Hello,

We rent survey drones by the day to farms, quarries and building sites. Customers want something that takes off straight up from rough grass and then covers ground like an aeroplane. Please design a flying wing with four rotors for vertical take-off and landing. It has to fly its route by itself and look at the ground below. We would take 150 a year.

It runs on packs we already own: 14.8 V, 5,000 mAh, 135 × 46 × 39 mm, 490 g, with a 100 A fuse and an EC5 plug. One pack should give 10 minutes of hover, or 25 minutes on the wing at about 18 m/s. The payload is 0.2 kg and up to 45 mm tall. It hangs under the belly on four M3 screws on the standard 30.5 mm square, and swapping it must not upset the trim.

Span may be 1.35 m at most, because of our landing pads. With the wings off, the rest must fit our van boxes, 1,050 × 650 × 260 mm inside, propellers fitted. The wings must come off and go on without tools. We would like 2.3 kg ready to fly without payload. Our limit with payload is 3.2 kg.

Renters are not gentle. It should take 4 g in a pull-up or a hard landing, and have thrust of at least 1.8 times its loaded weight for gusts. It flies in dry weather up to 35 °C and stands in the sun all day. There must be a hand switch that cuts all power whatever the software does, at least 100 mm clear of any blade.

We can pay about €4,500 each, without pack and payload. I assume you have what any small aircraft builder has: composites, machining, electronics assembly, plastics, woodwork, printing and sheet metal, with foundries, moulders and finishers on call.

Regards,
Fleet manager

## Design

**Energy and weight**

The pack holds 14.8 × 5 = 74 Wh, of which I use 80%, or 59 Wh. Ten minutes of hover then allows 355 W. I keep the customer's 2.3 kg as the aim, but the pieces described below add up to an estimated 2.67 kg, wired and painted. I therefore work all loads at 2.87 kg with payload, or 28 N.

Four 305 mm propellers have 0.29 m² of disc, so the ideal hover power is 28^1.5/√(2 × 1.225 × 0.29), about 176 W. At half overall efficiency that is 350 W. Propellers of 254 mm would need about 420 W and hover 8.4 minutes, so 305 it is.

The wing has 0.25 m² at 1,200 mm span. With a lift coefficient of 0.8 it stalls at about 15 m/s, which puts 18 m/s at 1.2 times the stall. A tailless wing needs a reflexed section and its mass well forward. The pack therefore sits as far forward as the front bulkhead allows. The payload mount is at x = -14 mm, under the centre of mass at about -15, so a payload hardly moves it.

**Which rotors pull in cruise**

A fifth motor at the tail would be simpler than tilting. But motor, propeller and controller weigh 82 g, and 265 mm behind the centre of mass they move it about 8 mm aft. The pack has no room left to answer that. I tilt the front pair and stop the rear pair. Tilting the two sides in opposite directions also gives yaw in hover.

At 9,000 rpm a 114 mm pitch reaches only 17 m/s, below cruise. The front propellers get 178 mm, which gives 27 m/s. The rear ones only lift and keep 114.

Each front motor sits in a printed fork, 28 mm ahead of its tilt axis. Full thrust asks 14 N × 28 mm = 0.39 N m of a servo rated at 0.5, with 1.5 peak. One cheek is screwed to the servo's horn and the other runs on a 683 ball bearing. Thrust turns the pod backward, so lugs stop it at 7°. There the blade tip is about 10 mm above the boom. At 15° it would strike it.

The motors drive their propellers directly. Torque follows thrust. The front pair carries 52% of the weight, 7.4 N each, so hover takes 7.4/14 × 0.29 = 0.153 N m there, just over the 0.15 rating. The weight cut below brings it to 0.149, so check the motors' heat over ten minutes at 35 °C before release. Full thrust uses the whole 0.29 peak, so it is for bursts.

Each elevon sees about 450 Pa at 27 m/s. Over 315 × 25 mm, at half the chord, that is 0.044 N m against a servo rated at 0.1.

**Where the wing comes off**

The full span does not fit a 1,050 mm box, so the wing must divide. Dividing it inside the booms would put motor current through the joint. I put the seam at 260 mm, just outside booms at 244. Only a three-pole servo plug crosses it, and it mates as the wing slides home.

At 4 g the outer wing lifts about 21 N, 144 mm beyond the seam, or 3.0 N m. An 8 × 6 mm carbon joiner has a section modulus of 34 mm³ and sees about 87 MPa. A 3 mm pin 46 mm behind it takes the twist. A lever's hook holds the wing in, and a sprung catch holds the lever. To remove a wing, slide the catch 3 mm, lift the lever 60° and pull.

In the body the joiner slides into a 10 mm spar tube. A bent 8 mm aluminium rod joins both spars across the middle. I estimate 110 MPa in it at 4 g, still to be proved by loading.

**Skins, frame and booms**

Glass laminate would be lighter. But every aircraft has two shells and four wing skins, and laying those up by hand 150 times does not suit the price. I form them in ASA, which stands sunlight, and rout the openings. Forming asks for open shapes without undercuts, so each body splits along its chord, and printed strips make the lap at the leading edge.

Fittings with many bores and pockets are printed in ASA, because moulds would not pay at 150 to 600 a year. The bulkheads, trays and most ribs are flat, so they are laser-cut from 2 mm plywood, and tenons set the trays, bulkheads and side ribs to one another.

The booms are 16 × 1 mm aluminium tube. Carbon would save about 25 g each, but costs more. The weakest section is at the cable slot, where a quarter of the wall is gone: 3.3 N m over 73 mm³ is 45 MPa at full thrust. Motor plates and pod lids are aluminium, because they carry heat from motors and controllers to the air.

Skids of 3 mm phenolic sheet are screwed to the side ribs and stand 0.6 mm clear of the skin. Landing loads go into the frame, not the shell.

**Current and the switch**

Full thrust draws 2 × 24 + 2 × 17 = 82 A, under the pack's 100 A fuse. Each motor has its own 30 A fuse on a power board behind the main bulkhead, with the autopilot on a deck above. The vision computer and the camera that looks down sit in the nose. A latching switch on the right shoulder works the board's master transistors directly.

The pods' leads run unbroken through the booms to the board and the autopilot. At each tilt joint they hang in a loop, gripped at both ends.

**Building and mending**

The inner frame is built on the bench and bonded into the lower shell. The wings go on while the glue sets, so that they align their own sockets. The booms follow, with leads already threaded, then the upper shell. Computer and camera lift out through the nose hatch, and the pack through the top cover. Skids, booms and pods come off with keys.

**Against the email**

- Span: met, 1,200 mm of 1,350.
- Van box: met, about 911 × 560 × 254 mm with the longer skids and the blades turned fore and aft, in 1,050 × 650 × 260.
- Mass: the 2.3 kg aim is missed by about 0.37 kg, partly the price of ASA skins and aluminium booms. The 3.2 kg limit is met by estimate, at 2.87 kg, and has to be weighed. Would the customer accept 2.59 kg, after the cut below?
- Payload: fit met on flat ground only. There are 53 mm from belly to flat ground, and the screws are on the 30.5 mm square. A 45 mm payload leaves 8 mm for rough grass, so lengthen the skids by 25 mm; the box takes 229 + 25 mm. The trim is to be checked by balancing the finished aircraft.
- Pack: met, 135 × 46 × 39 mm on a tray of 178 × 92 with over 80 mm of height, and the board has an EC5 socket.
- Hover of 10 minutes: missed with payload, and to be tested. With 16 W of electronics added, the sum gives about 10.6 minutes empty but only 9.6 with payload. 355 - 16 = 339 W lifts 2.79 kg, so 80 g must go, and 12 g more for the longer skids: carbon booms save 50 g, at a price, and printed fittings the rest. That only just reaches ten minutes at half efficiency, and full thrust gets 41%: 176 × 2^1.5 = 498 W ideal from 82 × 14.8 = 1,214 W. So measure hover power on the stand before buying carbon, and let it set the cut.
- 25 minutes at 18 m/s: to be tested. It allows 142 W on average, and the electronics take 16 of them, which leaves 126 W to fly on.
- Thrust: 1.8 × 28 = 50 N is asked. Held level, the front pair gives 28 N and the rear pair 25, so 53/28 = 1.9 by rating, to be tested on a stand.
- 4 g: to be tested, above all the brace, the bonds, the longer skids and the lightened booms and fittings.
- Wings without tools: met, catch and lever work by hand, and the plug parts as the wing slides out.
- Switch: clearance met, about 110 mm from the nearest blade circle, where 100 is asked. The cut-off itself is to be tested.
- Self-guided flight and ground view: equipment fitted, to be tested.
- Dry weather and sun: the vents are open, which dry weather allows. Black skins in full sun at 35 °C are to be tested.
- Price: not costed, so parts and hours must be added up against the €4,500 before release. Formed skins, printed fittings and plywood serve it; carbon booms do not.

Some weak spots remain:

- Changing the pack means undoing four small screws, because the cover also carries the fin.
- Tilted fully forward, the front blades reach about 74 mm below the skids, or 49 mm below the longer ones, so it cannot land like an aeroplane. A tilt that jams in cruise therefore has no safe landing yet: work one out before release, such as stopping the blades level.
- The rear blades pass over the elevons' inner ends, so the autopilot must hold the elevons within 6° up while those rotors turn. A fault could lift them to the blades, so cut their trailing edge there back out of the blade circle, leaving horn and hinges, and work out the control lost.
- All four controllers at their 25 A limit, plus the electronics, slightly exceed the pack's fuse. If it blows, the aircraft falls, so limit the rear pair to 20 A: 2 × 25 + 2 × 20 + 5 = 95 A in all. That is close, so check on the thrust stand that the controllers hold their limits.
- A new pod needs its leads drawn through the wing.

Next, as the model that follows has none of these changes:

1. Rework elevons, skids, weight and current limit: release waits for all four.
2. Settle the mass aim with the customer: release waits for this too, as a no would change the skins.
3. Check the motors' heat in hover, work out a landing with a jammed tilt, and add up the price: release waits for these three as well.

design.py (build123d, millimetres) builds the pieces and their assembly, and ends with product, the parts list, where each made piece names the folder of its shop programs. Its other words: bodies: what moves as one, the first standing still; joins: how the copies of a body hold; joints: a tree, each at 0 in the pose drawn; flexible: thin and springy; stops: copies that meet at the end of a range; loops: pins that close a linkage; springs: their two ends; cables: drawn only; order: each copy with the way it comes from, and how far; show: about six seconds of the product at work; in_place: wound, tied or threaded where it sits; yearly: how many are made in a year; spec: the ratings, loads, sizes and flows of such a product; drives: what moves each axis; tools: tool points with their payload; balances: it walks, flies, swims or balances. Part 1 of 3:

FILE: design.py
import functools
import math
from bisect import bisect

from build123d import *


# ---------------------------------------------------------------- layout: x aft, y to the right, x = 0 midway between the rotors
HALF_SPAN = 600
ROTOR_X = 303
BOOM_Y, BOOM_Z = 244, 109.5
SEAM_Y = 260  # where the outer wings come off
DIHEDRAL, CHORD_RISE = 1.8, 1  # degrees: the chord plane rises outward and aft
CHORD_Z = 116.6  # the chord plane at x = y = 0
SKIN = 0.8
SEAM = 0.4  # gap round a panel
BOND, WING_BOND = 0.15, 0.19  # glue lines on the skin

# The inside of the skin. Plan of the centre section: y, leading edge x, trailing edge x
PLAN = [(0, -274, 234), (14, -274, 232), (27, -273, 221), (39, -270, 203), (48, -257, 189), (61, -235, 168), (77, -205, 147), (90, -182, 140),
        (102, -161, 137), (116, -139, 137), (138, -113, 140), (160, -96, 143), (182, -83, 147), (220, -62, 153), (260, -40, 160)]
# Its wing section: y, height above the chord plane, depth below it
FOIL = [(0, 12, 8), (70, 14, 8), (120, 16, 7.5), (180, 14.5, 6.5), (260, 12.4, 4.9)]
# The back: x, crown above the chord plane, half width of the deck, half width where it has run out into the wing
BACK = [(-275, 5, 36, 62), (-250, 16, 39, 72), (-215, 29, 46, 92), (-176, 38, 52, 110), (-130, 43, 55, 124), (-75, 44, 55, 130), (0, 41, 50, 128),
        (80, 36, 38, 116), (150, 30, 22, 92), (200, 25, 10, 68), (235, 22, 6, 54)]
# The belly: x, depth below the chord plane, half width of its floor, half width at the wing
BELLY = [(-275, 4, 36, 62), (-250, 15, 38, 72), (-215, 31, 45, 92), (-176, 44, 53, 112), (-130, 54, 61, 126), (-75, 57, 62, 128), (0, 56, 60, 126),
         (80, 47, 45, 114), (150, 33, 24, 92), (200, 22, 10, 68), (235, 18, 6, 54)]
NOSE_DROOP, DROOP_FROM = 2.4, -90
END_ROUND = 14  # nose and tail
# The outer wing: y, leading edge x, trailing edge x, height, depth
WING = [(260, -40, 160, 12.4, 4.9), (370, 18.5, 178.5, 9.8, 3.9), (480, 77, 197, 7.1, 2.8), (565, 122, 211.5, 5, 2), (580, 131, 214, 4.6, 1.8),
        (590, 140, 215.5, 3.8, 1.5), (596, 151, 216.5, 2.3, 1), (HALF_SPAN, 166, 217.5, 0.3, 0.2)]
REFLEX_FROM = 0.3  # share of the chord; the reflex gives a nose-up moment of 0.02, so that the wing trims with its elevons near neutral
CHORD_POINTS = 28

WING_FRAME = Pos(0, 0, CHORD_Z) * Rot(DIHEDRAL, 0, 0) * Rot(0, -CHORD_RISE, 0)  # the right wing's chord plane


def curve(rows, t):
    """The row at t, on smooth curves through the rows that never overshoot them."""
    t = min(max(t, rows[0][0]), rows[-1][0])
    k = min(bisect([r[0] for r in rows], t), len(rows) - 1) - 1
    h = rows[k + 1][0] - rows[k][0]
    s, out = (t - rows[k][0]) / h, []
    for i in range(1, len(rows[0])):
        a, b, c = ((rows[j + 1][i] - rows[j][i]) / (rows[j + 1][0] - rows[j][0]) for j in (max(k - 1, 0), k, min(k + 1, len(rows) - 2)))
        p, q = (2 * u * v / (u + v) if u * v > 0 else 0 for u, v in ((a, b), (b, c)))
        out.append((1 + 2 * s) * (1 - s) ** 2 * rows[k][i] + s * (1 - s) ** 2 * h * p + s * s * (3 - 2 * s) * rows[k + 1][i] + s * s * (s - 1) * h * q)
    return out


def aerofoil(u, height, depth, side):
    """How far a skin lies from the chord at share u of it: round nose, crest at 29%. Aft of that both skins sink, and the camber line turns up into the trailing edge."""
    reflex = height * (max(u - REFLEX_FROM, 0) / (1 - REFLEX_FROM)) ** 2
    return math.sqrt(u) * (1 - u) ** 1.25 / 0.351 * (height - reflex if side > 0 else depth + reflex)


def parting(x, y):
    """Height of the line along which the two centre shells meet."""
    droop = NOSE_DROOP * (min(x - DROOP_FROM, 0) / (PLAN[0][1] - DROOP_FROM)) ** 2
    spread = abs(y) if abs(y) > 60 else 30 + y * y / 120
    return CHORD_Z + spread * math.tan(math.radians(DIHEDRAL)) + x * math.tan(math.radians(CHORD_RISE)) - droop


def centre_point(u, y, side):
    """The inside of the upper (side 1) or lower (-1) centre shell, at share u of the chord."""
    lead, trail = curve(PLAN, abs(y))
    x = lead + u * (trail - lead)
    crown, deck, foot = curve(BACK if side > 0 else BELLY, x)
    t = min(max((abs(y) - deck) / (foot - deck), 0), 1)
    share = (1 - t) ** 3 * (1 + 3 * t)
    ends = math.prod(math.sqrt(max(e * (2 - e), 0)) for e in (min((x - lead) / END_ROUND, 1), min((trail - x) / END_ROUND, 1)))
    hull = crown * ends * (1 - (0.4 if side > 0 else 0.1) * (y / foot) ** 2)
    wing = aerofoil(u, *curve(FOIL, abs(y)), side)
    return Vector(x, y, parting(x, y) + side * (BOND / 2 + wing + (hull - wing) * share))


def wing_point(u, y, side):
    """The same for the outer wing, in its chord plane."""
    lead, trail, *heights = curve(WING, abs(y))
    return Vector(lead + u * (trail - lead), y, side * (BOND / 2 + aerofoil(u, *heights, side)))


def skin_point(shape, u, y, side, out=0.0):
    """The point that lies so far outside the inside of the skin, in the same section."""
    p = shape(u, y, side)
    if not out:
        return p
    at = min(max(y, SEAM_Y + 0.5), HALF_SPAN - 0.5) if shape is wing_point else math.copysign(min(abs(y), SEAM_Y - 0.5), y)
    along = (shape(min(u + 1e-6, 1), at, side) - shape(max(u - 1e-6, 0), at, side)).normalized()
    normal = along.cross(shape(u, at + 0.4, side) - shape(u, at - 0.4, side)).normalized() * side
    return p + Vector(normal.X, 0, normal.Z) * (out / (normal.X ** 2 + normal.Z ** 2))


def chord_line(shape, y, side, out=0.0):
    shares = [s * s * (2.7 - 1.7 * s) for s in (k / CHORD_POINTS for k in range(CHORD_POINTS))] + [1]
    return Edge.make_spline([skin_point(shape, u, y, side, out) for u in shares], parameters=list(range(CHORD_POINTS + 1)))


def stations(shape):
    """Sections at even steps along the leading edge."""
    rows, step = (PLAN, 12) if shape is centre_point else (WING, 9)
    fine = [rows[0][0] + k / 4 for k in range(4 * (rows[-1][0] - rows[0][0]) + 1)]
    run = [0]
    for a, b in zip(fine, fine[1:]):
        run.append(run[-1] + math.hypot(b - a, 0.7 * (curve(rows, b)[0] - curve(rows, a)[0])))
    count = round(run[-1] / step)
    ys = [fine[min(bisect(run, run[-1] * k / count), len(fine)) - 1] for k in range(count)] + [fine[-1]]
    return [-y for y in ys[:0:-1]] + ys if shape is centre_point else ys


@functools.cache
def layer(shape, side, inner=0.0, outer=SKIN):
    """A layer of the skin, lofted through its sections."""
    sections = []
    for y in stations(shape):
        a, b = chord_line(shape, y, side, inner), chord_line(shape, y, side, outer)
        sections.append(Wire([a, Edge.make_line(a @ 1, b @ 1), b, Edge.make_line(b @ 0, a @ 0)]))
    return Solid.make_loft(sections)


def skin_z(shape, x, y, side, out=0.0):
    """Height of the skin over a place in the plan, so far outside its inner face."""
    def inner(x, y):
        lead, trail, *_ = curve(PLAN if shape is centre_point else WING, abs(y))
        return shape(min(max((x - lead) / (trail - lead), 0.004), 1), y, side).Z

    z = inner(x, y)
    return z + side * out * math.hypot(1, inner(x + 0.5, y) - inner(x - 0.5, y), inner(x, y + 0.5) - inner(x, y - 0.5)) if out else z


def rounded_outline(corners):
    """A flat face from corners (x, y) or (x, y, radius)."""
    with BuildSketch() as outline:
        Polygon(*[c[:2] for c in corners], align=None)
        for x, y, radius in (c for c in corners if len(c) > 2):
            fillet(outline.vertices().sort_by_distance((x, y, 0))[0], radius)
    face = outline.face()
    return face if face.normal_at().Z > 0 else -face


def both_sides(corners):
    return corners + [(c[0], -c[1], *c[2:]) for c in corners[::-1]]


def grown(face, by):
    return Face(face.outer_wire().offset_2d(by))


def prism(face, low=-40, high=250):
    return Solid.extrude(Pos(0, 0, low) * face, (0, 0, high - low))


def slab(x0, x1, y0, y1, z0=-40, z1=250):
    return Solid.make_box(x1 - x0, y1 - y0, z1 - z0, Plane((x0, y0, z0)))


def mirrored(part):
    with BuildPart() as left:
        add(part.mirror(Plane.XZ))
    return left.part


def across(place):
    """The same place on the left side."""
    (x, y, z), (a, b, c) = place.position, place.orientation
    return Location((x, -y, z), (-a, b, -c))


def pair(*places):
    return [*places, *map(across, places)]


# ---------------------------------------------------------------- shells, panels and fin
SHELL_END, WING_START = SEAM_Y - 0.7, SEAM_Y + 0.2
DECK = [(-254, 42, 6), (-208, 58, 120), (-150, 61, 200), (10, 61, 500), (148, 39, 40), (180, 19, 6)]  # half outline of hatch and cover together
BRIDGE, PANEL_CORNER = (-179, -154), 2  # the strip of shell between them
HATCH_SCREWS = [(-246, 38), (-186, 53)]
COVER_SCREWS = [(-141, 55), (172, 15)]
PANEL_SCREW_HOLE = 2.9
FIN_NOSE, FIN_TAIL, FIN_TOP, FIN_TOP_NOSE = -58, 228, 229, 161
FIN_THICK, FIN_TOP_THICK, FIN_EDGE = 4.5, 2.2, 1
FIN_TABS, FIN_TAB, FIN_TAB_THICK, FIN_TAB_DEEP = (45, 135), 24, 2.8, 5
KEEL_END, KEEL_SOLE, KEEL_HALF, KEEL_ARM, KEEL_ARM_WIDE = 166.5, 143, 4, 18.5, 6
LATCH_X, LATCH_WIDTH, LATCH_FROM, LATCH_SPLIT, LATCH_TO, LATCH_TOP = 9, 26, 218, 278, 293, 14  # in the wing's chord plane
SKID_Y, SKID_THICK = 80, 3
SKID_TABS, SKID_TAB_WIDES = (-115, 10), (22, 32)
SADDLES, SADDLE_LONG, SADDLE_HALF = (-18, 106), 12, 15
CABLE_X, CABLE_SLOT = 63, (34, 10.6)  # where the leads pass from the wing into the boom
CAMERA_X, RANGER_X, PITOT_AT = -196, 67, (-120, 52)  # in the belly
CAMERA_HOLE, RANGER_HOLE, PITOT_HOLE = 20, 12, 8
PAYLOAD_X, PAYLOAD_PITCH, PAYLOAD_HOLE = -14, 30.5, 4.6  # the standard square of four M3, in the belly under the centre of mass
PAYLOAD_SPOTS = [(PAYLOAD_X + a * PAYLOAD_PITCH / 2, b * PAYLOAD_PITCH / 2) for a in (-1, 1) for b in (1, -1)]
SWITCH_AT, SWITCH_HOLE, SWITCH_DOUBLER = (112, 60), 7.6, (15, 1)  # on the right shoulder, 110 clear of the nearest rotor
VENTS, VENT, VENT_PITCH = (-224, 150), (20, 4), 10  # cooling air in under the nose and out under the tail
ELEVON_END, ELEVON_GAP = 577.5, 0.8
HINGE_AT, HINGE_SWEEP = (129.5, 262, -0.6), 11.4
HINGE_FRAME = Pos(HINGE_AT) * Rot(0, 0, -HINGE_SWEEP)  # in the chord plane: y along the elevon's hinge, x aft
SERVO_BAY = (-89, -46.5, 29, 58)  # x and y in the hinge's frame


@functools.cache
def deck_outline():
    return rounded_outline(both_sides(DECK))


def panel_outline(aft):
    """The nose hatch or the top cover, seen from above."""
    seam = BRIDGE[aft] + (SEAM if aft else -SEAM) / 2
    with BuildSketch() as outline:
        add(deck_outline())
        split(bisect_by=Plane.YZ.offset(seam), keep=Keep.TOP if aft else Keep.BOTTOM)
        fillet(outline.vertices().filter_by_position(Axis.X, seam - 0.1, seam + 0.1), PANEL_CORNER)
    return outline.face()


def latch_outline(play):
    x0, x1 = LATCH_X - LATCH_WIDTH / 2 - play, LATCH_X + LATCH_WIDTH / 2 + play
    return rounded_outline([(x, y, 2 + play) for x, y in ((x0, LATCH_FROM - play), (x1, LATCH_FROM - play), (x1, LATCH_TO + play), (x0, LATCH_TO + play))])


def rounded_box(x, y, long, wide, radius):
    return rounded_outline([(x + a * long / 2, y + b * wide / 2, radius) for a, b in ((-1, -1), (1, -1), (1, 1), (-1, 1))])


def upper_openings():
    latch = Pos(-0.2, -0.6) * latch_outline(0.5)  # as the leaning latch meets the skin
    return [*(grown(panel_outline(aft), SEAM) for aft in (False, True)), latch, latch.mirror(Plane.XZ), disc(*point(on_skin(*SWITCH_AT, 1, SKIN / 2))[:2], SWITCH_HOLE)]


def lower_openings():
    sides = [*(rounded_box(x, SKID_Y, wide + 4, SKID_THICK + 1.1, 1.3) for x, wide in zip(SKID_TABS, SKID_TAB_WIDES)), rounded_box(CABLE_X, BOOM_Y, *(v + 0.8 for v in CABLE_SLOT), 5),
             *(rounded_box(x, BOOM_Y + 5, SADDLE_LONG + 2.4, 2 * SADDLE_HALF + 12.4, 1.7) for x in SADDLES)]
    vents = [rounded_box(x, k * VENT_PITCH, *VENT, 1.5) for x in VENTS for k in (-1, 0, 1)]
    eyes = [disc(CAMERA_X, 0, CAMERA_HOLE), disc(RANGER_X, 0, RANGER_HOLE), disc(*PITOT_AT, PITOT_HOLE), *(disc(*spot, PAYLOAD_HOLE) for spot in PAYLOAD_SPOTS)]
    return [*sides, *(f.mirror(Plane.XZ) for f in sides), *vents, *eyes]


def elevon_opening():
    def ahead(y):
        return HINGE_AT[0] + (y - HINGE_AT[1]) * math.tan(math.radians(HINGE_SWEEP)) - ELEVON_GAP / math.cos(math.radians(HINGE_SWEEP))

    return rounded_outline([(ahead(SEAM_Y - 6), SEAM_Y - 6), (ahead(SEAM_Y - 6) + 40, SEAM_Y - 6), (ahead(ELEVON_END) + 30, ELEVON_END), (ahead(ELEVON_END), ELEVON_END, 1.3)])


def servo_bay_outline(play):
    x0, x1, y0, y1 = SERVO_BAY
    return rounded_box((x0 + x1) / 2, (y0 + y1) / 2, x1 - x0 + 2 * play, y1 - y0 + 2 * play, 2 + play)


def wing_openings(side):
    return [elevon_opening(), latch_outline(SEAM) if side > 0 else Pos(0, 0, -HINGE_AT[2]) * HINGE_FRAME * servo_bay_outline(SEAM)]


def centre_shell(side, openings):
    with BuildPart() as shell:
        add(layer(centre_point, side))
        add(slab(-300, 300, -SHELL_END, SHELL_END), mode=Mode.INTERSECT)
        add([prism(f) for f in openings], mode=Mode.SUBTRACT)
    return shell.part


def make_upper_shell():
    return centre_shell(1, upper_openings())


def make_lower_shell():
    return centre_shell(-1, lower_openings())


@functools.cache
def wing_skin(side):
    with BuildPart() as skin:
        add(layer(wing_point, side))
        add([slab(-100, 300, SEAM_Y - 10, WING_START), *map(prism, wing_openings(side))], mode=Mode.SUBTRACT)
    return skin.part


def make_right_upper_skin():
    return wing_skin(1)


def make_right_lower_skin():
    return wing_skin(-1)


def make_left_upper_skin():
    return mirrored(wing_skin(1))


def make_left_lower_skin():
    return mirrored(wing_skin(-1))


# A strip fills the nose of the section, so that both skins close on it with a lap and in register
LEAD_LAP, LEAD_DEEP, CENTRE_STRIP, WING_STRIP = 7, 5.5, (0.2, 254), (264, 556)  # along each skin, depth in the outer wing, and from y to y
LEAD_SWEEP = math.degrees(math.atan2(WING[2][1] - WING[0][1], WING[2][0] - SEAM_Y))
LEAD_FRAME = Pos(WING[0][1], SEAM_Y, 0) * Rot(0, 0, -LEAD_SWEEP) * Pos(LEAD_DEEP, 0, 0)  # in the chord plane: the back of the outer strip is x = 0


def lead_nose(shape, span, heel):
    """Behind the laps it runs on square, by the heel."""
    sections = []
    for y in (span[0], *(y for y in stations(shape) if span[0] + 3 < y < span[1] - 3), span[1]):
        a, b = (line.trim(0.8 / line.length, LEAD_LAP / line.length) for line in (chord_line(shape, y, side, -WING_BOND) for side in (1, -1)))
        a, b = (Edge.make_spline([edge @ t for t in spread(0, 1, 5)], parameters=list(range(5))) for edge in (a, b))
        back = Wire.make_polygon([a @ 1, a @ 1 + (heel, 0, 0), b @ 1 + (heel, 0, 0), b @ 1], close=False)
        sections.append(Wire([a, *back.edges(), b, Edge.make_line(b @ 0, a @ 0)]))
    return Solid.make_loft(sections)


@functools.cache
def make_right_centre_strip():
    with BuildPart() as strip:
        add(lead_nose(centre_point, (-CENTRE_STRIP[1], CENTRE_STRIP[1]), 0.8))
        split(bisect_by=Plane.XZ.offset(-CENTRE_STRIP[0]), keep=Keep.BOTTOM)
        split(bisect_by=Plane.YZ.offset(PLAN[-1][1]), keep=Keep.BOTTOM)
    return strip.part


def make_left_centre_strip():
    return mirrored(make_right_centre_strip())


@functools.cache
def make_right_wing_strip():
    with BuildPart() as strip:
        add(LEAD_FRAME.inverse() * lead_nose(wing_point, WING_STRIP, 3))
        split(bisect_by=Plane.YZ, keep=Keep.BOTTOM)
    return strip.part


def make_left_wing_strip():
    return mirrored(make_right_wing_strip())


PANEL_OUT, PANEL_IN, LEDGE_TOP = SKIN + 0.05, -0.1, -BOND  # from the inside of the skin
LEDGE_THICK, LEDGE_OUT, LEDGE_IN, LEDGE_BAR = 2, 4, 6, 7  # the frames under the panels
FRAME_ENDS = (-133, 156)  # between the two frames, a lip stiffens the cover's edges
LIP_THICK, LIP_DEEP, LIP_RAMP = 1.3, 3, 8  # below the inside of the skin
INSERT_D, INSERT_LONG, INSERT_BOSS = 3.5, 4, 7.5  # M2.5 heat-set insert
PILOT = 1.7  # for 2.2 thread-forming screws


@functools.cache
def deck_surface(out, aft):
    """The back of the centre section under the nose hatch or under the top cover."""
    rows = [(-260, 45), (-208, 64), (-150, 67), (10, 67), (148, 46), (186, 27)]
    xs = [-158 + 21.5 * k for k in range(17)] if aft else [-259 + 11 * k for k in range(13)]
    halves = [curve(rows, x)[0] + 2 for x in xs]
    grid = [[(x, half * k / 10, skin_z(centre_point, x, half * k / 10, 1, out)) for k in range(-10, 11)] for x, half in zip(xs, halves)]
    return Face.make_surface_from_array_of_points(grid, tol=0.03, min_deg=3, max_deg=3)


def under_deck(out, aft, depth):
    return Solid.extrude(deck_surface(out, aft), (0, 0, -depth))


def on_skin(x, y, side, out):
    """A place on a centre shell, with z square to it and pointing out, and x aft."""
    slope = [skin_z(centre_point, x + a, y + b, side) - skin_z(centre_point, x - a, y - b, side) for a, b in ((0.5, 0), (0, 0.5))]
    normal = Vector(-slope[0], -slope[1], 1).normalized() * side
    return Plane(Vector(x, y, skin_z(centre_point, x, y, side)) + normal * out, x_dir=(1, 0, slope[0]), z_dir=normal).location


def panel_places(spots, out):
    return [on_skin(x, s * y, 1, out) for x, y in spots for s in (1, -1)]


def rod(place, d, low, high):
    """A round along the z axis of a place."""
    return place * Solid.make_cylinder(d / 2, high - low, Plane((0, 0, low)))


def cover_lips():
    (x0, x1), outline = (FRAME_ENDS[0] + 1, FRAME_ENDS[1] - 1), panel_outline(True)
    root = skin_z(centre_point, x0, DECK[2][1], 1, -0.1) + 0.7
    sole = [(x, skin_z(centre_point, x, (outline & slab(x, x + 0.1, 0, 80)).bounding_box().max.Y, 1) - LIP_DEEP) for x in spread(x0 + LIP_RAMP, x1, 15)]
    with BuildPart() as lips:
        with BuildSketch(Plane.XZ):
            Polygon((x0, root), *sole, (x1, 170), (x0, 170), align=None)
        extrude(amount=80, both=True)
        add(prism(grown(outline, -LIP_THICK)), mode=Mode.SUBTRACT)
    return lips.part


def panel(aft, screws, slots=()):
    hollow = under_deck(PANEL_IN, aft, 8)
    with BuildPart() as part:
        add(under_deck(PANEL_OUT, aft, 2 * LIP_DEEP))
        add(prism(panel_outline(aft)), mode=Mode.INTERSECT)
        add(hollow - cover_lips() if aft else hollow, mode=Mode.SUBTRACT)
        for cut in (*(rod(place, PANEL_SCREW_HOLE, -3, 3) for place in panel_places(screws, 0)), *map(prism, slots)):
            add(cut, mode=Mode.SUBTRACT)
    return part.part


def make_nose_hatch():
    return panel(False, HATCH_SCREWS)


def fin_slot(x):
    return rounded_box(x, 0, FIN_TAB + 1, FIN_TAB_THICK + 0.3, 0.5)


def make_top_cover():
    return panel(True, COVER_SCREWS, map(fin_slot, FIN_TABS))


def ledge(aft, screws, bars=()):
    """A frame that is bonded under the shell, round its openings."""
    with BuildPart() as frame:
        with BuildSketch(Plane.XY.offset(100)):
            add(grown(deck_outline(), LEDGE_OUT))
            add(rounded_outline(both_sides([(DECK[0][0] + LEDGE_IN, DECK[0][1] - LEDGE_IN, 3), *((x, y - LEDGE_IN, r) for x, y, r in DECK[1:-1]),
                                            (DECK[-1][0] - 2 * LEDGE_IN, DECK[-1][1], 3)])), mode=Mode.SUBTRACT)
            for x in bars:
                with Locations((x, 0)):
                    Rectangle(LEDGE_BAR, 116)
            for x, y in screws:
                with Locations((x, y), (x, -y)):
                    Circle(INSERT_BOSS / 2 + 1)
            split(bisect_by=Plane.YZ.offset(FRAME_ENDS[aft]), keep=Keep.TOP if aft else Keep.BOTTOM)
        extrude(amount=80)
        add(under_deck(LEDGE_TOP, aft, LEDGE_THICK), mode=Mode.INTERSECT)
        for place in panel_places(screws, 0):
            add(rod(place, INSERT_BOSS, -7, -0.9))
            add(rod(place, INSERT_D, -9, 2), mode=Mode.SUBTRACT)
    return frame.part


def make_nose_frame():
    return ledge(False, HATCH_SCREWS + COVER_SCREWS[:1], BRIDGE)


def make_tail_frame():
    return ledge(True, COVER_SCREWS[1:])


def make_fin():
    def section(z, thick):
        nose = FIN_NOSE + (FIN_TOP_NOSE - FIN_NOSE) * (z - foot) / (FIN_TOP - foot)
        right, left = (Edge.make_three_point_arc((nose, s * FIN_EDGE / 2, z), ((nose + FIN_TAIL) / 2, s * thick / 2, z), (FIN_TAIL, s * FIN_EDGE / 2, z)) for s in (1, -1))
        return Face(Wire([right, Edge.make_line(right @ 1, left @ 1), left, Edge.make_line(left @ 0, right @ 0)]))

    def root(x):
        return skin_z(centre_point, x, 0, 1, PANEL_OUT + 0.15)

    foot = root(FIN_NOSE)
    xs = [FIN_NOSE + 3 + k * (FIN_TAIL - FIN_NOSE - 13) / 12 for k in range(13)]
    with BuildPart() as fin:
        loft([section(135, FIN_THICK + 1), section(FIN_TOP, FIN_TOP_THICK)], ruled=True)
        with BuildSketch(Plane.XZ):
            with BuildLine():
                Spline([(x, root(x)) for x in xs])
                Polyline((xs[-1], root(xs[-1])), (FIN_TAIL + 1, root(xs[-1]) - 0.5), (FIN_TAIL + 1, FIN_TOP + 1), (xs[0], FIN_TOP + 1), (xs[0], root(xs[0])))
            make_face()
        extrude(amount=FIN_THICK, both=True, mode=Mode.INTERSECT)
        with Locations(*[(x, 0, root(x) - FIN_TAB_DEEP / 2 + 1) for x in FIN_TABS]):
            Box(FIN_TAB, FIN_TAB_THICK, FIN_TAB_DEEP + 2)
    return fin.part


def make_fin_keel():
    """Under the cover, it leads the fin's bending from the rear tab to the cover's two rear screws."""
    nose, arm = FIN_TABS[1] - FIN_TAB / 2 - 3, KEEL_END - KEEL_ARM_WIDE
    with BuildPart() as keel:
        add(prism(rounded_outline(both_sides([(nose, KEEL_HALF, 2), (arm, KEEL_HALF, 6), (arm, KEEL_ARM, 2), (KEEL_END, KEEL_ARM, 2)])), KEEL_SOLE))
        add(under_deck(PANEL_IN - BOND, True, 15), mode=Mode.INTERSECT)
        add(prism(fin_slot(FIN_TABS[1]), KEEL_SOLE + 3), mode=Mode.SUBTRACT)
    return keel.part


# ---------------------------------------------------------------- inner frame of the centre section
PLY, MORTISE_PLAY, TENON = 2, 0.15, 14
NOSE_FORMER_X, FRONT_BULKHEAD_X, MAIN_BULKHEAD_X, TAIL_FORMER_X = -240, -150, 30, 128
NOSE_TRAY_Z, BATTERY_TRAY_Z, BOARD_TRAY_Z, SHELF_Z = 97, 72, 91, 132  # undersides
NOSE_TRAY_HALF, BATTERY_TRAY_HALF, BOARD_TRAY_HALF, SHELF_SIZE = 34, 46, 31, 28
NOSE_TENON_Y, BATTERY_TENON_Y, BOARD_TENON_Y = 18, 28, 20
SIDE_RIB_Y = SKID_Y + SKID_THICK / 2  # inner face
SIDE_RIB_FROM, SIDE_RIB_TO, SIDE_TENON_Z = -160, 104, 116
MID_RIB_Y = 160
SPAR_X, SPAR_H, SPAR_D = 38, 2, 10  # in the chord plane
REAR_TUBE_X, REAR_TUBE_H, REAR_TUBE_D = 84, -1, 5
SPAR_FROM, BRACE_HALF, BRACE_BEND = 2.5, 60, 40  # the brace is bonded into both spars, and carries their bending across the middle: 110 MPa at 4 g
TUBE_PLAY = 0.2
CABLE_WINDOW = (47, 73)  # it passes an XT30 plug, as all ways from the pods to the board do
SKID_SCREW_Z, SKID_SCREW_HOLE = 104, 3.4
BATTERY, BATTERY_PAD = (135, 46, 39), 4  # a foam pad lies between the pack and the front bulkhead
BATTERY_X = FRONT_BULKHEAD_X + PLY / 2 + BATTERY_PAD + BATTERY[0] / 2  # wired and painted, the centre of mass is at x = -15, 5% of the mean chord ahead of the neutral point
BATTERY_STOP = (MAIN_BULKHEAD_X - PLY / 2 - BATTERY_X - BATTERY[0] / 2, BATTERY[1], 20)  # foam, from the pack to the main bulkhead
STRAP_XS, STRAP_WIDE, STRAP_THICK, STRAP_SLOT = (-104, -48), 20, 1.2, 4
BOARD_SPOTS = [(x, s * y) for x, y in ((50.5, 18.5), (85, 24), (120, 24)) for s in (1, -1)]  # the last four carry the autopilot's deck
COMPUTER_X, COMPUTER_HOLES = -210, (44, 56)  # the computer, and then the camera, lift straight out through the nose hatch
COMPUTER_SPOTS = [(COMPUTER_X + a * COMPUTER_HOLES[0] / 2, b * COMPUTER_HOLES[1] / 2) for a in (-1, 1) for b in (1, -1)]
CAMERA, CAMERA_SCREW_Y, CAMERA_ANCHOR = (24, 24, 13), 18, 9
PAYLOAD_BOSS, PAYLOAD_BAR = 9, 3
M3_HOLE, M25_HOLE = 3.4, 2.9


def arcs(points):
    """A smooth run of arcs through an odd number of points."""
    for a, b, c in zip(points[::2], points[1::2], points[2::2]):
        sag = abs((c[0] - a[0]) * (b[1] - a[1]) - (c[1] - a[1]) * (b[0] - a[0])) / math.dist(a, c)
        yield Edge.make_three_point_arc(a, b, c) if sag > 0.03 else Edge.make_line(a, c)


def arc_outline(*runs):
    """A face bounded by runs of arcs, joined by straights."""
    edges = []
    for run, after in zip(runs, [*runs[1:], runs[0]]):
        edges += [*arcs(run), Edge.make_line(run[-1], after[0])]
    face = Face(Wire(edges))
    return face if face.normal_at().Z > 0 else -face


def spread(a, b, count):
    return [a + (b - a) * k / (count - 1) for k in range(count)]


def cross_edge(x, ys, side):
    return [(y, side * min(side * skin_z(centre_point, x + f, y, side, -BOND / 2) for f in (-PLY / 2, PLY / 2))) for y in ys]


def cross_place(x):
    return Plane.YZ.offset(x - PLY / 2).location


def rib_place(y):
    """For a rib that lies between y and y + PLY."""
    return Plane.XZ.offset(-y - PLY).location


def mortises(spots, upright=False):
    size = (TENON + MORTISE_PLAY, PLY + MORTISE_PLAY)
    with BuildSketch() as slots:
        with Locations(*spots):
            Rectangle(*(size[::-1] if upright else size))
    return slots.sketch


def plate(outline, *holes, thick=PLY):
    with BuildPart() as part:
        with BuildSketch():
            add(outline)
            add(list(holes), mode=Mode.SUBTRACT)
        extrude(amount=thick)
    return part.part


def disc(x, y, d):
    return Pos(x, y) * Face(Wire.make_circle(d / 2))


def bulkhead(x, middle, windows, tenons):
    ys = [-SIDE_RIB_Y, *spread(-75, -51, 5), -34, -17, 0, 17, 34, *spread(51, 75, 5), SIDE_RIB_Y]
    top = cross_edge(x, spread(SIDE_RIB_Y, 69, 3), 1)
    flat = top[-1][1] - 3.5
    tenon = [(SIDE_RIB_Y + a, SIDE_TENON_Z + b * TENON / 2) for a, b in ((0, -1), (PLY, -1), (PLY, 1), (0, 1))]
    right = [*([p] for p in tenon), top, [(69, flat)], *([(y, z or flat)] for y, z in middle)]
    left = [[(-y, z) for y, z in run[::-1]] for run in right[::-1]]
    return plate(arc_outline(cross_edge(x, ys, -1), *right, *left), *windows, *mortises(tenons).faces())


def make_front_bulkhead():
    windows = [rounded_box(0, 104.5, 16, 31, 5), *(rounded_box(s * 52, 108, 40, 50, 8) for s in (1, -1)), *(rounded_box(s * 20, 113, 14, 16, 4) for s in (1, -1))]
    tenons = [(s * y, z + PLY / 2) for y, z in ((BATTERY_TENON_Y, BATTERY_TRAY_Z), (NOSE_TENON_Y, NOSE_TRAY_Z)) for s in (1, -1)]
    return bulkhead(FRONT_BULKHEAD_X, [], windows, [*tenons, (0, SHELF_Z + PLY / 2)])


def make_main_bulkhead():
    windows = [*(rounded_box(s * 53, 114, 32, 36, 7) for s in (1, -1)), rounded_box(0, 103, 50, 12, 4)]
    tenons = [(s * y, z + PLY / 2) for y, z in ((BATTERY_TENON_Y, BATTERY_TRAY_Z), (BOARD_TENON_Y, BOARD_TRAY_Z)) for s in (1, -1)]
    ear = [(y, z - 0.15) for y, z in cross_edge(MAIN_BULKHEAD_X, (48, 40), 1)]  # it props the top cover
    return bulkhead(MAIN_BULKHEAD_X, [(51, None), *ear, (37, None), (18, None), (14, 130)], windows, tenons)


def former(x, half, tray_z, tenon_y):
    top = tray_z + PLY + 4
    return plate(arc_outline(cross_edge(x, spread(-half, half, 13), -1), [(half, top)], [(-half, top)]), *mortises([(s * tenon_y, tray_z + PLY / 2) for s in (1, -1)]).faces())


def make_nose_former():
    return former(NOSE_FORMER_X, 45, NOSE_TRAY_Z, NOSE_TENON_Y)


def make_tail_former():
    return former(TAIL_FORMER_X, 42, BOARD_TRAY_Z, BOARD_TENON_Y)


def tray(x0, x1, half, tenon_y, *holes):
    with BuildSketch() as outline:
        with Locations(((x0 + x1) / 2, 0)):
            Rectangle(x1 - x0 - PLY, 2 * half)
            with Locations((0, tenon_y), (0, -tenon_y)):
                Rectangle(x1 - x0 + PLY, TENON)
    return plate(outline.face(), *holes)


def make_nose_tray():
    screws = [*COMPUTER_SPOTS, *((CAMERA_X, s * CAMERA_SCREW_Y) for s in (1, -1))]
    windows = [rounded_box(CAMERA_X, 0, CAMERA[0] + 1, CAMERA[1] + 1, 2), *(rounded_box(x, 0, 16, 36, 5) for x in (VENTS[0], -167))]
    return tray(NOSE_FORMER_X, FRONT_BULKHEAD_X, NOSE_TRAY_HALF, NOSE_TENON_Y, *(disc(*spot, M3_HOLE) for spot in screws), *windows)


def make_camera_anchor():
    return plate(rounded_box(0, 0, CAMERA_ANCHOR, CAMERA_ANCHOR, 2), disc(0, 0, ANCHOR_INSERT[0]), thick=ANCHOR[2])


def make_battery_tray():
    slots = [rounded_box(x, s * (BATTERY[1] + STRAP_SLOT) / 2, STRAP_WIDE + 4, STRAP_SLOT, 1) for x in STRAP_XS for s in (1, -1)]
    windows = [rounded_box(sum(STRAP_XS) / 2, 0, 28, 30, 8), *(rounded_box(x, s * 36, 56, 9, 4) for x in (-104, -14) for s in (1, -1))]
    return tray(FRONT_BULKHEAD_X, MAIN_BULKHEAD_X, BATTERY_TRAY_HALF, BATTERY_TENON_Y, *slots, *windows)


def make_battery_stop():
    return plate(rounded_box(0, 0, *BATTERY_STOP[:2], 2), thick=BATTERY_STOP[2])


def make_battery_pad():
    return plate(rounded_box(0, 0, *BATTERY_STOP[1:], 2), thick=BATTERY_PAD)


def payload_places():
    return [on_skin(*spot, -1, -BOND) for spot in PAYLOAD_SPOTS]


def make_payload_mount():
    """Bonded between belly and battery tray, it takes the screws of a payload from below."""
    with BuildPart() as mount:
        with BuildSketch(Plane.XY.offset(BATTERY_TRAY_Z)):
            with Locations((PAYLOAD_X, 0)):
                Rectangle(PAYLOAD_PITCH + PAYLOAD_BAR, PAYLOAD_PITCH + PAYLOAD_BAR)
                Rectangle(PAYLOAD_PITCH - PAYLOAD_BAR, PAYLOAD_PITCH - PAYLOAD_BAR, mode=Mode.SUBTRACT)
        extrude(amount=-PAYLOAD_BAR)
        add([rod(place, PAYLOAD_BOSS, -14, 0) for place in payload_places()])
        split(bisect_by=Plane.XY.offset(BATTERY_TRAY_Z), keep=Keep.BOTTOM)
        add([rod(place, ANCHOR_INSERT[0], -ANCHOR_INSERT[1] - 2, 1) for place in payload_places()], mode=Mode.SUBTRACT)
    return mount.part


def make_board_tray():
    return tray(MAIN_BULKHEAD_X, TAIL_FORMER_X, BOARD_TRAY_HALF, BOARD_TENON_Y, *(disc(*spot, M3_HOLE) for spot in BOARD_SPOTS), rounded_box(103, 0, 26, 32, 6))


def make_antenna_shelf():
    back = FRONT_BULKHEAD_X - PLY / 2
    return plate(rounded_outline(both_sides([(back - SHELF_SIZE, SHELF_SIZE / 2, 3), (back, SHELF_SIZE / 2), (back, TENON / 2), (back + PLY, TENON / 2)])))


def rib_outline(y, xs):
    low, high = ([(x, s * min(s * skin_z(centre_point, x, y + f, s, -BOND) for f in (0, PLY))) for x in xs] for s in (-1, 1))
    return arc_outline(low, high[::-1])


def in_chord_plane(x, y, h):
    return (WING_FRAME * Pos(x, y, h)).position


def tube_holes(y):
    spots = [(in_chord_plane(x, y + PLY / 2, h), d) for x, h, d in ((SPAR_X, SPAR_H, SPAR_D), (REAR_TUBE_X, REAR_TUBE_H, REAR_TUBE_D))]
    return [disc(p.X, p.Z, d + TUBE_PLAY) for p, d in spots]


def cable_window(y, low, high):
    z = in_chord_plane(CABLE_X, y, 0).Z
    return rounded_box(sum(CABLE_WINDOW) / 2, z + (low + high) / 2, CABLE_WINDOW[1] - CABLE_WINDOW[0], high - low, 2)


def make_side_rib():
    outline = rib_outline(SIDE_RIB_Y, spread(SIDE_RIB_FROM, SIDE_RIB_TO, 17))
    return plate(outline, *tube_holes(SIDE_RIB_Y), cable_window(SIDE_RIB_Y, -8, 5), *mortises([(x, SIDE_TENON_Z) for x in (FRONT_BULKHEAD_X, MAIN_BULKHEAD_X)], True).faces(),
                 *(disc(x, SKID_SCREW_Z, SKID_SCREW_HOLE) for x in SKID_TABS), *(rounded_box(x, 123, 44, 20, 8) for x in (-116, 0)), rounded_box(-58, 95, 76, 18, 8))


def chord_places(nose, last):
    return [nose + (last - nose) * u for u in (0, 0.025, 0.065, 0.14, 0.23, 0.34, 0.47, 0.61, 0.75, 0.88, 1)]


def make_mid_rib():
    nose = curve(PLAN, MID_RIB_Y + PLY)[0] + LEAD_LAP + 0.3
    return plate(rib_outline(MID_RIB_Y, chord_places(nose, 112)), *tube_holes(MID_RIB_Y), cable_window(MID_RIB_Y, -4, 3), rounded_box(2, 125, 40, 10, 4.5))


def make_spar_joiner():
    """It seats both spars on the main bulkhead; the brace drops in from aft."""
    seat, half, axis = JOINER_D / 2 + 0.1, 30, in_chord_plane(SPAR_X, 0, SPAR_H)
    rise = half * math.tan(math.radians(DIHEDRAL))
    with BuildPart() as block:
        add(slab(MAIN_BULKHEAD_X + PLY / 2, SPAR_X + 6, -half, half, 112.5, 127))
        chamfer(block.edges().filter_by(Axis.Y).group_by(Axis.X)[-1], 1.5)
        add([rod(place, SPAR_D + TUBE_PLAY, SPAR_FROM - 0.2, 40) for place in pair(spanwise(SPAR_X, 0, SPAR_H))], mode=Mode.SUBTRACT)
        with BuildSketch(Plane.YZ.offset(axis.X)):
            Polygon(*[(y, axis.Z + z) for y, z in ((-half, rise - seat), (0, -seat), (half, rise - seat), (half, rise + seat), (0, seat), (-half, rise + seat))], align=None)
        extrude(amount=SPAR_D, mode=Mode.SUBTRACT)
        with Locations(axis):
            Box(2 * seat, 2 * SPAR_FROM + 1, 2 * seat + 0.4, mode=Mode.SUBTRACT)
    return block.part


def brace_end():
    rise = math.radians(DIHEDRAL)
    return BRACE_HALF * math.cos(rise), BRACE_HALF * math.sin(rise)


def make_dihedral_brace():
    y, z = brace_end()
    with BuildPart() as brace:
        with BuildLine() as path:
            FilletPolyline((0, -y, z), (0, 0, 0), (0, y, z), radius=BRACE_BEND)
        with BuildSketch(Plane((0, -y, z), z_dir=(0, y, -z))):
            Circle(JOINER_D / 2)
        sweep(path=path.line)
    return brace.part


def spanwise(x, y, h):
    """A place on the right wing whose z points outward along the span."""
    return WING_FRAME * Pos(x, y, h) * Rot(-90, 0, 0)


def tube(d, bore, long):
    with BuildPart() as part:
        with BuildSketch():
            Circle(d / 2)
            Circle(bore / 2, mode=Mode.SUBTRACT)
        extrude(amount=long)
    return part.part


# ---------------------------------------------------------------- skids
SKID_TOE, SKID_RISE, SKID_HEEL = -143, 3.2, 70  # set down, the aircraft rests on its skids so many degrees nose up
SKID_WINDOW = [(-118, 20, 3), (38, 33, 3), (-14, 71.5, 8), (-109, 63, 3)]  # the rear leg slants from under its tab to the heel
ANCHOR, ANCHOR_INSERT = (20, 14, 6.5), (4, 5)  # bonded behind the side rib, so that a skid comes off with a key alone


def make_skid():
    def hull(x):
        return x, skin_z(centre_point, x, SKID_Y - SKID_THICK / 2, -1, SKIN + 0.6)

    front, top = -133, SKID_SCREW_Z + 7
    a, b, c, d = (x + s * wide / 2 for x, wide in zip(SKID_TABS, SKID_TAB_WIDES) for s in (-1, 1))
    heel = (SKID_HEEL, (SKID_HEEL - SKID_TOE) * math.tan(math.radians(SKID_RISE)) - 0.2)
    with BuildPart() as skid:
        with BuildSketch() as side:
            add(arc_outline([(SKID_TOE, -0.2)], [heel], [(SKID_HEEL, heel[1] + 10)], [hull(d + 4)], [hull(d)], [(d, top)], [(c, top)],
                            [hull(x) for x in spread(c, b, 5)], [(b, top)], [(a, top)], [hull(a)], [hull(front - 2)], [(front, 66)]))
            fillet([*side.vertices().sort_by(Axis.Y)[:3], *side.vertices().group_by(Axis.Y)[-1]], 3)
            fillet([side.vertices().sort_by_distance((*hull(x), 0))[0] for x in (a, b, c, d)], 1.3)
            fillet(side.vertices().sort_by_distance((front, 66, 0))[0], 10)
            add(rounded_outline(SKID_WINDOW), mode=Mode.SUBTRACT)
            with Locations(*[(x, SKID_SCREW_Z) for x in SKID_TABS]):
                Circle(SKID_SCREW_HOLE / 2, mode=Mode.SUBTRACT)
        extrude(amount=SKID_THICK)
    return skid.part


def make_skid_anchor():
    return plate(rounded_box(0, 0, *ANCHOR[:2], 3), disc(0, 0, ANCHOR_INSERT[0]), thick=ANCHOR[2])


# ---------------------------------------------------------------- wing joint: boom rib, wing root and latch, in the chord plane
RIB_FACE, RIB_WALL, END_WALL = SEAM_Y - 0.8, 4, 2
JOINER_D, JOINER_FROM, JOINER_LONG = 8, 170, 200
WING_PIN_D, WING_PIN_FROM, WING_PIN_LONG = 3, 248, 24
BOOM_D, BOOM_WALL, BOOM_HALF = 16, 1, 242
BOOM_PIN_D, BOOM_PIN_FROM, BOOM_PIN_LONG, BOOM_PIN_SLOT = 3, 6.4, 10, 4.5  # a pin in each saddle clocks the boom: the front one in a hole, the rear one in a slot
GROMMET_WALL, GROMMET_LIP, GROMMET_TOP = 0.8, 1, 11.8  # the boom's grommet rises through the wing's skin
SADDLE_SPLIT, SADDLE_SCREW_Y, CAP_EAR, CAP_WALL, CAP_LONG, WASHER = 0.1, 11.6, 6.5, 2, 44, (6, 2.7, 0.5)
LEVER_PIVOT, LEVER_KNUCKLE, LEVER_HEEL, LEVER_OPEN, LATCH_PIN_D = (221.5, 10.5), 3.5, 4.6, 60, 2
LATCH_FLOOR, LATCH_NECK, LATCH_PLAY = 11.3, 16, 0.3
LEVER_RIB, LEVER_RIB_LOW, LEVER_RIB_END = 10, 9, 252  # it stiffens the lever where the hand bends it against its stop
HOOK_AT, HOOK_THICK, HOOK_LOW = 267, 4, 6.5
CATCH_BODY, CATCH_TRAVEL, CATCH_PIN_H, CATCH_LOW = (280.8, 287), 3, 7.2, 5
CATCH_PIN_FROM, CATCH_PIN_LONG, LEVER_PIN_LONG = 276, 24, 32
CATCH_SPRING = dict(wire=0.35, outer=3.4, active_coils=9, free_length=12, fitted_length=9)  # 1.5 N shut, 3.1 N open
ROOT_PLUG_H, ROOT_PLUG = 1.8, (10, 4.5, 8)
BOOM_PLACE = Pos(0, BOOM_Y, BOOM_Z)
LATCH_PLACE = WING_FRAME * Pos(LATCH_X, 0, 0) * Rot(0, 0, 90)  # x along the span


@functools.cache
def wing_block(shape, ys, first, last, out):
    """What lies between the two skins, from share first to share last of the chord."""
    shares = [first + (last - first) * (k / 10) ** (1.7 if first < 0.3 else 1) for k in range(11)]
    sections = []
    for y in ys:
        a, b = (Edge.make_spline([skin_point(shape, u, y, side, out) for u in shares], parameters=list(range(11))) for side in (1, -1))
        sections.append(Wire([a, Edge.make_line(a @ 1, b @ 1), b, Edge.make_line(b @ 0, a @ 0)]))
    return Solid.make_loft(sections, ruled=len(ys) == 2)


def along_span(x, h, d, y0, y1):
    return rod(Pos(x, 0, h) * Rot(-90, 0, 0), d, y0, y1)


def latch_slab(wide, y0, y1, z0, z1=30):
    return slab(LATCH_X - wide / 2, LATCH_X + wide / 2, y0, y1, z0, z1)


def lead_in(x, h, d, y, way):
    return Solid.make_cone(d / 2 + 0.5, d / 2, 0.5, Plane((x, y, h), z_dir=(0, way, 0)))


def plug_window(y):
    return slab(CABLE_X - ROOT_PLUG[0] / 2 - 0.1, CABLE_X + ROOT_PLUG[0] / 2 + 0.1, y - 9, y + 9, ROOT_PLUG_H - ROOT_PLUG[1] / 2 - 0.1, ROOT_PLUG_H + ROOT_PLUG[1] / 2 + 0.1)


@functools.cache
def make_right_boom_rib():
    boom = WING_FRAME.inverse() * BOOM_PLACE
    inner = BOOM_Y - SADDLE_HALF
    with BuildPart() as rib:
        add(slab(-60, 146, RIB_FACE - RIB_WALL, RIB_FACE))
        add([slab(x - SADDLE_LONG / 2, x + SADDLE_LONG / 2, inner - 1, RIB_FACE) for x in SADDLES])
        add(latch_slab(LEVER_PIN_LONG, LATCH_FROM - 4, RIB_FACE, 8.8))
        add(latch_slab(LEVER_PIN_LONG, LATCH_FROM - 4, inner + 1, 4.3))
        add([slab(SPAR_X - 6.7, SPAR_X + 6.7, inner + 6, RIB_FACE), slab(REAR_TUBE_X - 4.2, REAR_TUBE_X + 4.2, RIB_FACE - 9, RIB_FACE),
             slab(CABLE_X - ROOT_PLUG[0], SADDLES[1], RIB_FACE - ROOT_PLUG[2], RIB_FACE)])
        add(WING_FRAME.inverse() * wing_block(centre_point, (210, 227, 243, SEAM_Y), 0.02, 0.93, -BOND), mode=Mode.INTERSECT)
        add([boom * slab(x - SADDLE_LONG / 2 + 0.3, x + SADDLE_LONG / 2 - 0.3, -SADDLE_HALF, SADDLE_HALF + 2, SADDLE_SPLIT, 17) for x in SADDLES])
        add(slab(-60, 160, RIB_FACE, RIB_FACE + 9), mode=Mode.SUBTRACT)
        add(rod(boom * Rot(0, 90, 0), BOOM_D, -50, 150), mode=Mode.SUBTRACT)
        add([rod(boom * Pos(x, s * SADDLE_SCREW_Y, 0), INSERT_D, 0, SADDLE_SPLIT + INSERT_LONG + 2) for x in SADDLES for s in (1, -1)], mode=Mode.SUBTRACT)
        add([rod(boom * Pos(x, 0, 0), BOOM_PIN_D + 0.1, 0, BOOM_PIN_FROM + BOOM_PIN_LONG) for x in SADDLES], mode=Mode.SUBTRACT)
        add([along_span(SPAR_X, SPAR_H, SPAR_D + 0.15, 200, 270), along_span(REAR_TUBE_X, REAR_TUBE_H, REAR_TUBE_D + 0.15, 200, 270), plug_window(RIB_FACE)], mode=Mode.SUBTRACT)
        add(latch_slab(LATCH_WIDTH + 0.6, LATCH_FROM - 1.6, 270, LATCH_FLOOR), mode=Mode.SUBTRACT)
        add(latch_slab(LATCH_WIDTH + 0.6, LATCH_FROM - 1.6, LEVER_PIVOT[0] + 4.5, LEVER_PIVOT[1] - LEVER_HEEL * math.sin(math.radians(LEVER_OPEN))), mode=Mode.SUBTRACT)
        add(latch_slab(LEVER_RIB + 2 * LATCH_PLAY, LEVER_PIVOT[0], LEVER_RIB_END + 1, LEVER_RIB_LOW - LATCH_PLAY), mode=Mode.SUBTRACT)
        add(rod(Pos(LATCH_X, *LEVER_PIVOT) * Rot(0, 90, 0), LATCH_PIN_D + 0.1, -20, 20), mode=Mode.SUBTRACT)
    return rib.part


def make_left_boom_rib():
    return mirrored(make_right_boom_rib())

@functools.cache
def make_right_wing_root():
    back = CATCH_PIN_FROM + CATCH_PIN_LONG
    with BuildPart() as root:
        add(slab(-60, HINGE_AT[0] - 1.5, WING_START, WING_START + END_WALL))
        add(latch_slab(LATCH_WIDTH + 4, WING_START, back, 3))
        add([slab(SPAR_X - 5.8, SPAR_X + 5.8, WING_START, back - 6, SPAR_H - 5.8), slab(SPAR_X - 3, SPAR_X + 1, WING_START, back - 16)])
        add([slab(REAR_TUBE_X - 3.5, REAR_TUBE_X + 3.5, WING_START, WING_PIN_FROM + WING_PIN_LONG + 2)])
        add(wing_block(wing_point, (SEAM_Y, 340), 0.02, 0.93, -WING_BOND), mode=Mode.INTERSECT)
        add([along_span(SPAR_X, SPAR_H, JOINER_D + 0.15, 250, 320), along_span(REAR_TUBE_X, REAR_TUBE_H, WING_PIN_D + 0.1, 250, WING_PIN_FROM + WING_PIN_LONG), plug_window(WING_START)], mode=Mode.SUBTRACT)
        add(lead_in(SPAR_X, SPAR_H, JOINER_D + 0.15, WING_START, 1), mode=Mode.SUBTRACT)
        add(latch_slab(LATCH_WIDTH + 0.6, 250, LATCH_TO + 0.6, LATCH_FLOOR), mode=Mode.SUBTRACT)
        add(latch_slab(LATCH_NECK + 0.6, HOOK_AT - 0.05, HOOK_AT + HOOK_THICK + 0.7, HOOK_LOW - 0.5), mode=Mode.SUBTRACT)
        add(latch_slab(LATCH_NECK + 0.6, LATCH_SPLIT - 3.6, CATCH_BODY[0] + 1, 9.1), mode=Mode.SUBTRACT)
        add(latch_slab(LATCH_NECK + 0.6, CATCH_BODY[0], CATCH_BODY[1] + CATCH_TRAVEL, CATCH_LOW - 0.3), mode=Mode.SUBTRACT)
        add(latch_slab(CATCH_SPRING["outer"] + 0.6, CATCH_BODY[1], CATCH_BODY[1] + CATCH_SPRING["fitted_length"], CATCH_LOW + 0.2), mode=Mode.SUBTRACT)
        add(along_span(LATCH_X, CATCH_PIN_H, LATCH_PIN_D + 0.1, CATCH_PIN_FROM, back + 1), mode=Mode.SUBTRACT)
    return root.part


def make_left_wing_root():
    return mirrored(make_right_wing_root())


def make_latch_lever():
    (y, h), tip, sole = LEVER_PIVOT, LATCH_SPLIT - 0.2, LATCH_FLOOR + 0.1
    with BuildPart() as lever:
        with BuildSketch(Plane.XZ):
            with Locations(LEVER_PIVOT):
                Circle(LEVER_KNUCKLE)
            Polygon((y - LEVER_HEEL, h), (y - 2.6, h - 2.2), (y - 2.6, h + 2.2), align=None)
            Polygon((y, h - 1), (y + LEVER_KNUCKLE - 0.3, h - 1), (y + LEVER_KNUCKLE + 0.9, sole), (tip, sole), (tip, LATCH_TOP), (y, LATCH_TOP), align=None)
            with Locations(LEVER_PIVOT):
                Circle(LATCH_PIN_D / 2 + 0.1, mode=Mode.SUBTRACT)
        extrude(amount=LATCH_WIDTH / 2, both=True)
        with BuildSketch(Plane.XZ):
            Polygon((HOOK_AT, sole), (HOOK_AT, HOOK_LOW + 1), (HOOK_AT + 0.6, HOOK_LOW), (HOOK_AT + HOOK_THICK, HOOK_LOW), (HOOK_AT + HOOK_THICK, sole), align=None)
            Polygon((tip - 3, sole), (tip - 3, 9.4), (tip + 1, 9.4), (tip + 2.3, 10.6), (tip + 2.3, 11), (tip + 1.5, LATCH_FLOOR), (tip, LATCH_FLOOR), (tip, sole), align=None)  # tongue, with its lead-ins
        extrude(amount=LATCH_NECK / 2, both=True)
        with BuildSketch(Plane.XZ):
            Polygon((y + 2, sole), (y + 2, LEVER_RIB_LOW), (y + 8, LEVER_RIB_LOW), (LEVER_RIB_END, sole), align=None)
        extrude(amount=LEVER_RIB / 2, both=True)
    return lever.part


def make_latch_catch():
    nose, sole, (a, b) = LATCH_SPLIT + 0.2, LATCH_FLOOR + LATCH_PLAY, CATCH_BODY
    with BuildPart() as catch:
        with BuildSketch(Plane.XZ):
            Polygon((nose, sole), (LATCH_TO - CATCH_TRAVEL - 1, sole), (LATCH_TO - CATCH_TRAVEL - 1, 13.1), (LATCH_TO, 13.1), (LATCH_TO, LATCH_TOP), (nose + 2, LATCH_TOP), (nose, 12), align=None)
        extrude(amount=LATCH_WIDTH / 2, both=True)
        fillet(catch.edges().filter_by(Axis.Z).group_by(Axis.X)[-1], 2)
        add(slab(a, b, -LATCH_NECK / 2, LATCH_NECK / 2, CATCH_LOW, 12))
        add(rod(Pos(0, 0, CATCH_PIN_H) * Rot(0, 90, 0), LATCH_PIN_D + 0.2, a - 1, b + 1), mode=Mode.SUBTRACT)
    return catch.part


def make_catch_spring():
    return tube(CATCH_SPRING["outer"], CATCH_SPRING["outer"] - 2 * CATCH_SPRING["wire"], CATCH_SPRING["fitted_length"])


def make_boom():
    with BuildPart() as boom:
        add(Pos(-BOOM_HALF, 0, 0) * Rot(0, 90, 0) * tube(BOOM_D, BOOM_D - 2 * BOOM_WALL, 2 * BOOM_HALF))
        with BuildSketch():
            with Locations((CABLE_X, 0)):
                SlotOverall(*CABLE_SLOT)
            with Locations((SADDLES[0], 0)):
                Circle(BOOM_PIN_D / 2 + 0.05)
            with Locations((SADDLES[1], 0)):
                SlotOverall(BOOM_PIN_SLOT, BOOM_PIN_D + 0.1)
        extrude(amount=BOOM_D, mode=Mode.SUBTRACT)
        add([rod(Pos(x, 0), KEY_HOLE, -BOOM_D, 0) for x in KEY_XS], mode=Mode.SUBTRACT)
    return boom.part


def make_boom_grommet():
    slot, above = SlotOverall(*CABLE_SLOT).face(), Pos(0, 0, 2.4)
    with BuildPart() as grommet:
        add(Pos(-CABLE_SLOT[0], 0, 0) * Rot(0, 90, 0) * tube(BOOM_D + 2 * GROMMET_WALL, BOOM_D - 2 * BOOM_WALL - 2 * GROMMET_WALL, 2 * CABLE_SLOT[0]))
        extrude(above * grown(slot, GROMMET_LIP), amount=BOOM_D, dir=(0, 0, 1), mode=Mode.INTERSECT)
        add(Pos(-CABLE_X, 0, 0) * make_boom(), mode=Mode.SUBTRACT)
        add(prism(slot, BOOM_D / 2 - BOOM_WALL - 0.5, GROMMET_TOP))
        add(prism(grown(slot, -GROMMET_WALL)), mode=Mode.SUBTRACT)
    return grommet.part


def make_boom_cap():
    with BuildPart() as cap:
        add(rod(Rot(0, 90, 0), BOOM_D + 2 * CAP_WALL, -CAP_LONG / 2, CAP_LONG / 2))
        with BuildSketch(Plane.XY.offset(-SADDLE_SPLIT - CAP_EAR)):
            RectangleRounded(SADDLE_LONG, 2 * SADDLE_HALF, 2)
        extrude(amount=CAP_EAR)
        split(bisect_by=Plane.XY.offset(-SADDLE_SPLIT), keep=Keep.BOTTOM)
        add(rod(Rot(0, 90, 0), BOOM_D, -CAP_LONG, CAP_LONG), mode=Mode.SUBTRACT)
        for s in (1, -1):
            add([rod(Pos(0, s * SADDLE_SCREW_Y, 0), M25_HOLE, -12, 0), rod(Pos(0, s * SADDLE_SCREW_Y, 0), WASHER[0] + 0.4, -12, -SADDLE_SPLIT - CAP_EAR)], mode=Mode.SUBTRACT)
    return cap.part


# ---------------------------------------------------------------- outer wing and elevon
WING_SPAR_D, WING_SPAR_FROM, WING_SPAR_SWEEP, WING_SPAR_DIVE, WING_SPAR_LONG = 5, (54, 350, 3), 24, 0.4, 212
WING_RIBS = [(365, 0), (460, WING_SPAR_SWEEP), (538, WING_SPAR_SWEEP)]  # y at the spar, and turn: the first is square to the joiner, the others to the spar
WING_SPAR_PLACE = Pos(WING_SPAR_FROM) * Rot(0, 0, -WING_SPAR_SWEEP) * Rot(-90 - WING_SPAR_DIVE, 0, 0)
HINGE_SPAR_WIDE, ELEVON_NOSE, ELEVON_THROW = 4, 0.6, 22
HINGES, LEAF, HINGE_KNUCKLE = (22, 160, 294), (7, 11, 0.8), 2  # along the hinge; a leaf's reach, width and thickness
LINK_Y, LINK_LONG, ARM_LONG, LINK_WIRE, HORN_THICK = 53.5, 62, 12, 1.5, 1.52  # a parallelogram: the elevon follows the servo 1 to 1
WING_SERVO, WING_SERVO_AXIS, WING_SERVO_Y, WING_SERVO_LUG = (23.5, 17, 8), 6, 33, (4, 1.2, 12)
SERVO_COVER_Z, SERVO_COVER_THICK = -4.1, 1
SERVO_SCREWS = [(-85.5, 36), (-50.5, 36)]
HORN_FOOT = (3, 15, 0.7)  # from, to and top of the tang that is glued in


def wing_rib_place(y, turn):
    """Through the spar at y; x runs aft along the rib."""
    spar = (WING_SPAR_PLACE * Pos(0, 0, (y - WING_SPAR_FROM[1]) / math.cos(math.radians(WING_SPAR_SWEEP)))).position
    return Pos(spar.X, spar.Y, spar.Z) * Rot(0, 0, -turn) * rib_place(-PLY / 2)


def wing_rib(y, turn, *holes):
    place, turn = wing_rib_place(y, turn), math.radians(turn)
    spar = (place * Pos(0, 0, PLY / 2)).position

    def to_line(x0, y0, slope):
        return (x0 + (y - y0) * slope - spar.X) / (math.cos(turn) + math.sin(turn) * slope)

    def height(x, side):
        return side * min(side * skin_z(wing_point, p.X, p.Y, side, -WING_BOND) for p in ((place * Pos(x, 0, f)).position for f in (0, PLY))) - spar.Z

    slant = math.radians(LEAD_SWEEP)
    nose = to_line(LEAD_FRAME.position.X + BOND, LEAD_FRAME.position.Y, math.tan(slant)) + math.tan(slant - turn) * PLY / 2
    last = to_line(HINGE_AT[0] - ELEVON_GAP - HINGE_SPAR_WIDE - 0.6, HINGE_AT[1], math.tan(math.radians(HINGE_SWEEP)))
    low, high = ([(x, height(x, side)) for x in chord_places(nose, last)] for side in (-1, 1))
    return plate(arc_outline(low, high[::-1]), *holes)


def make_inner_wing_rib():
    joiner = (wing_rib_place(*WING_RIBS[0]).inverse() * Pos(SPAR_X, 0, SPAR_H)).position
    return wing_rib(*WING_RIBS[0], rounded_box(0, 0, WING_SPAR_D + 1.5, WING_SPAR_D + 0.1, 2.5), disc(joiner.X, joiner.Y, JOINER_D + TUBE_PLAY))
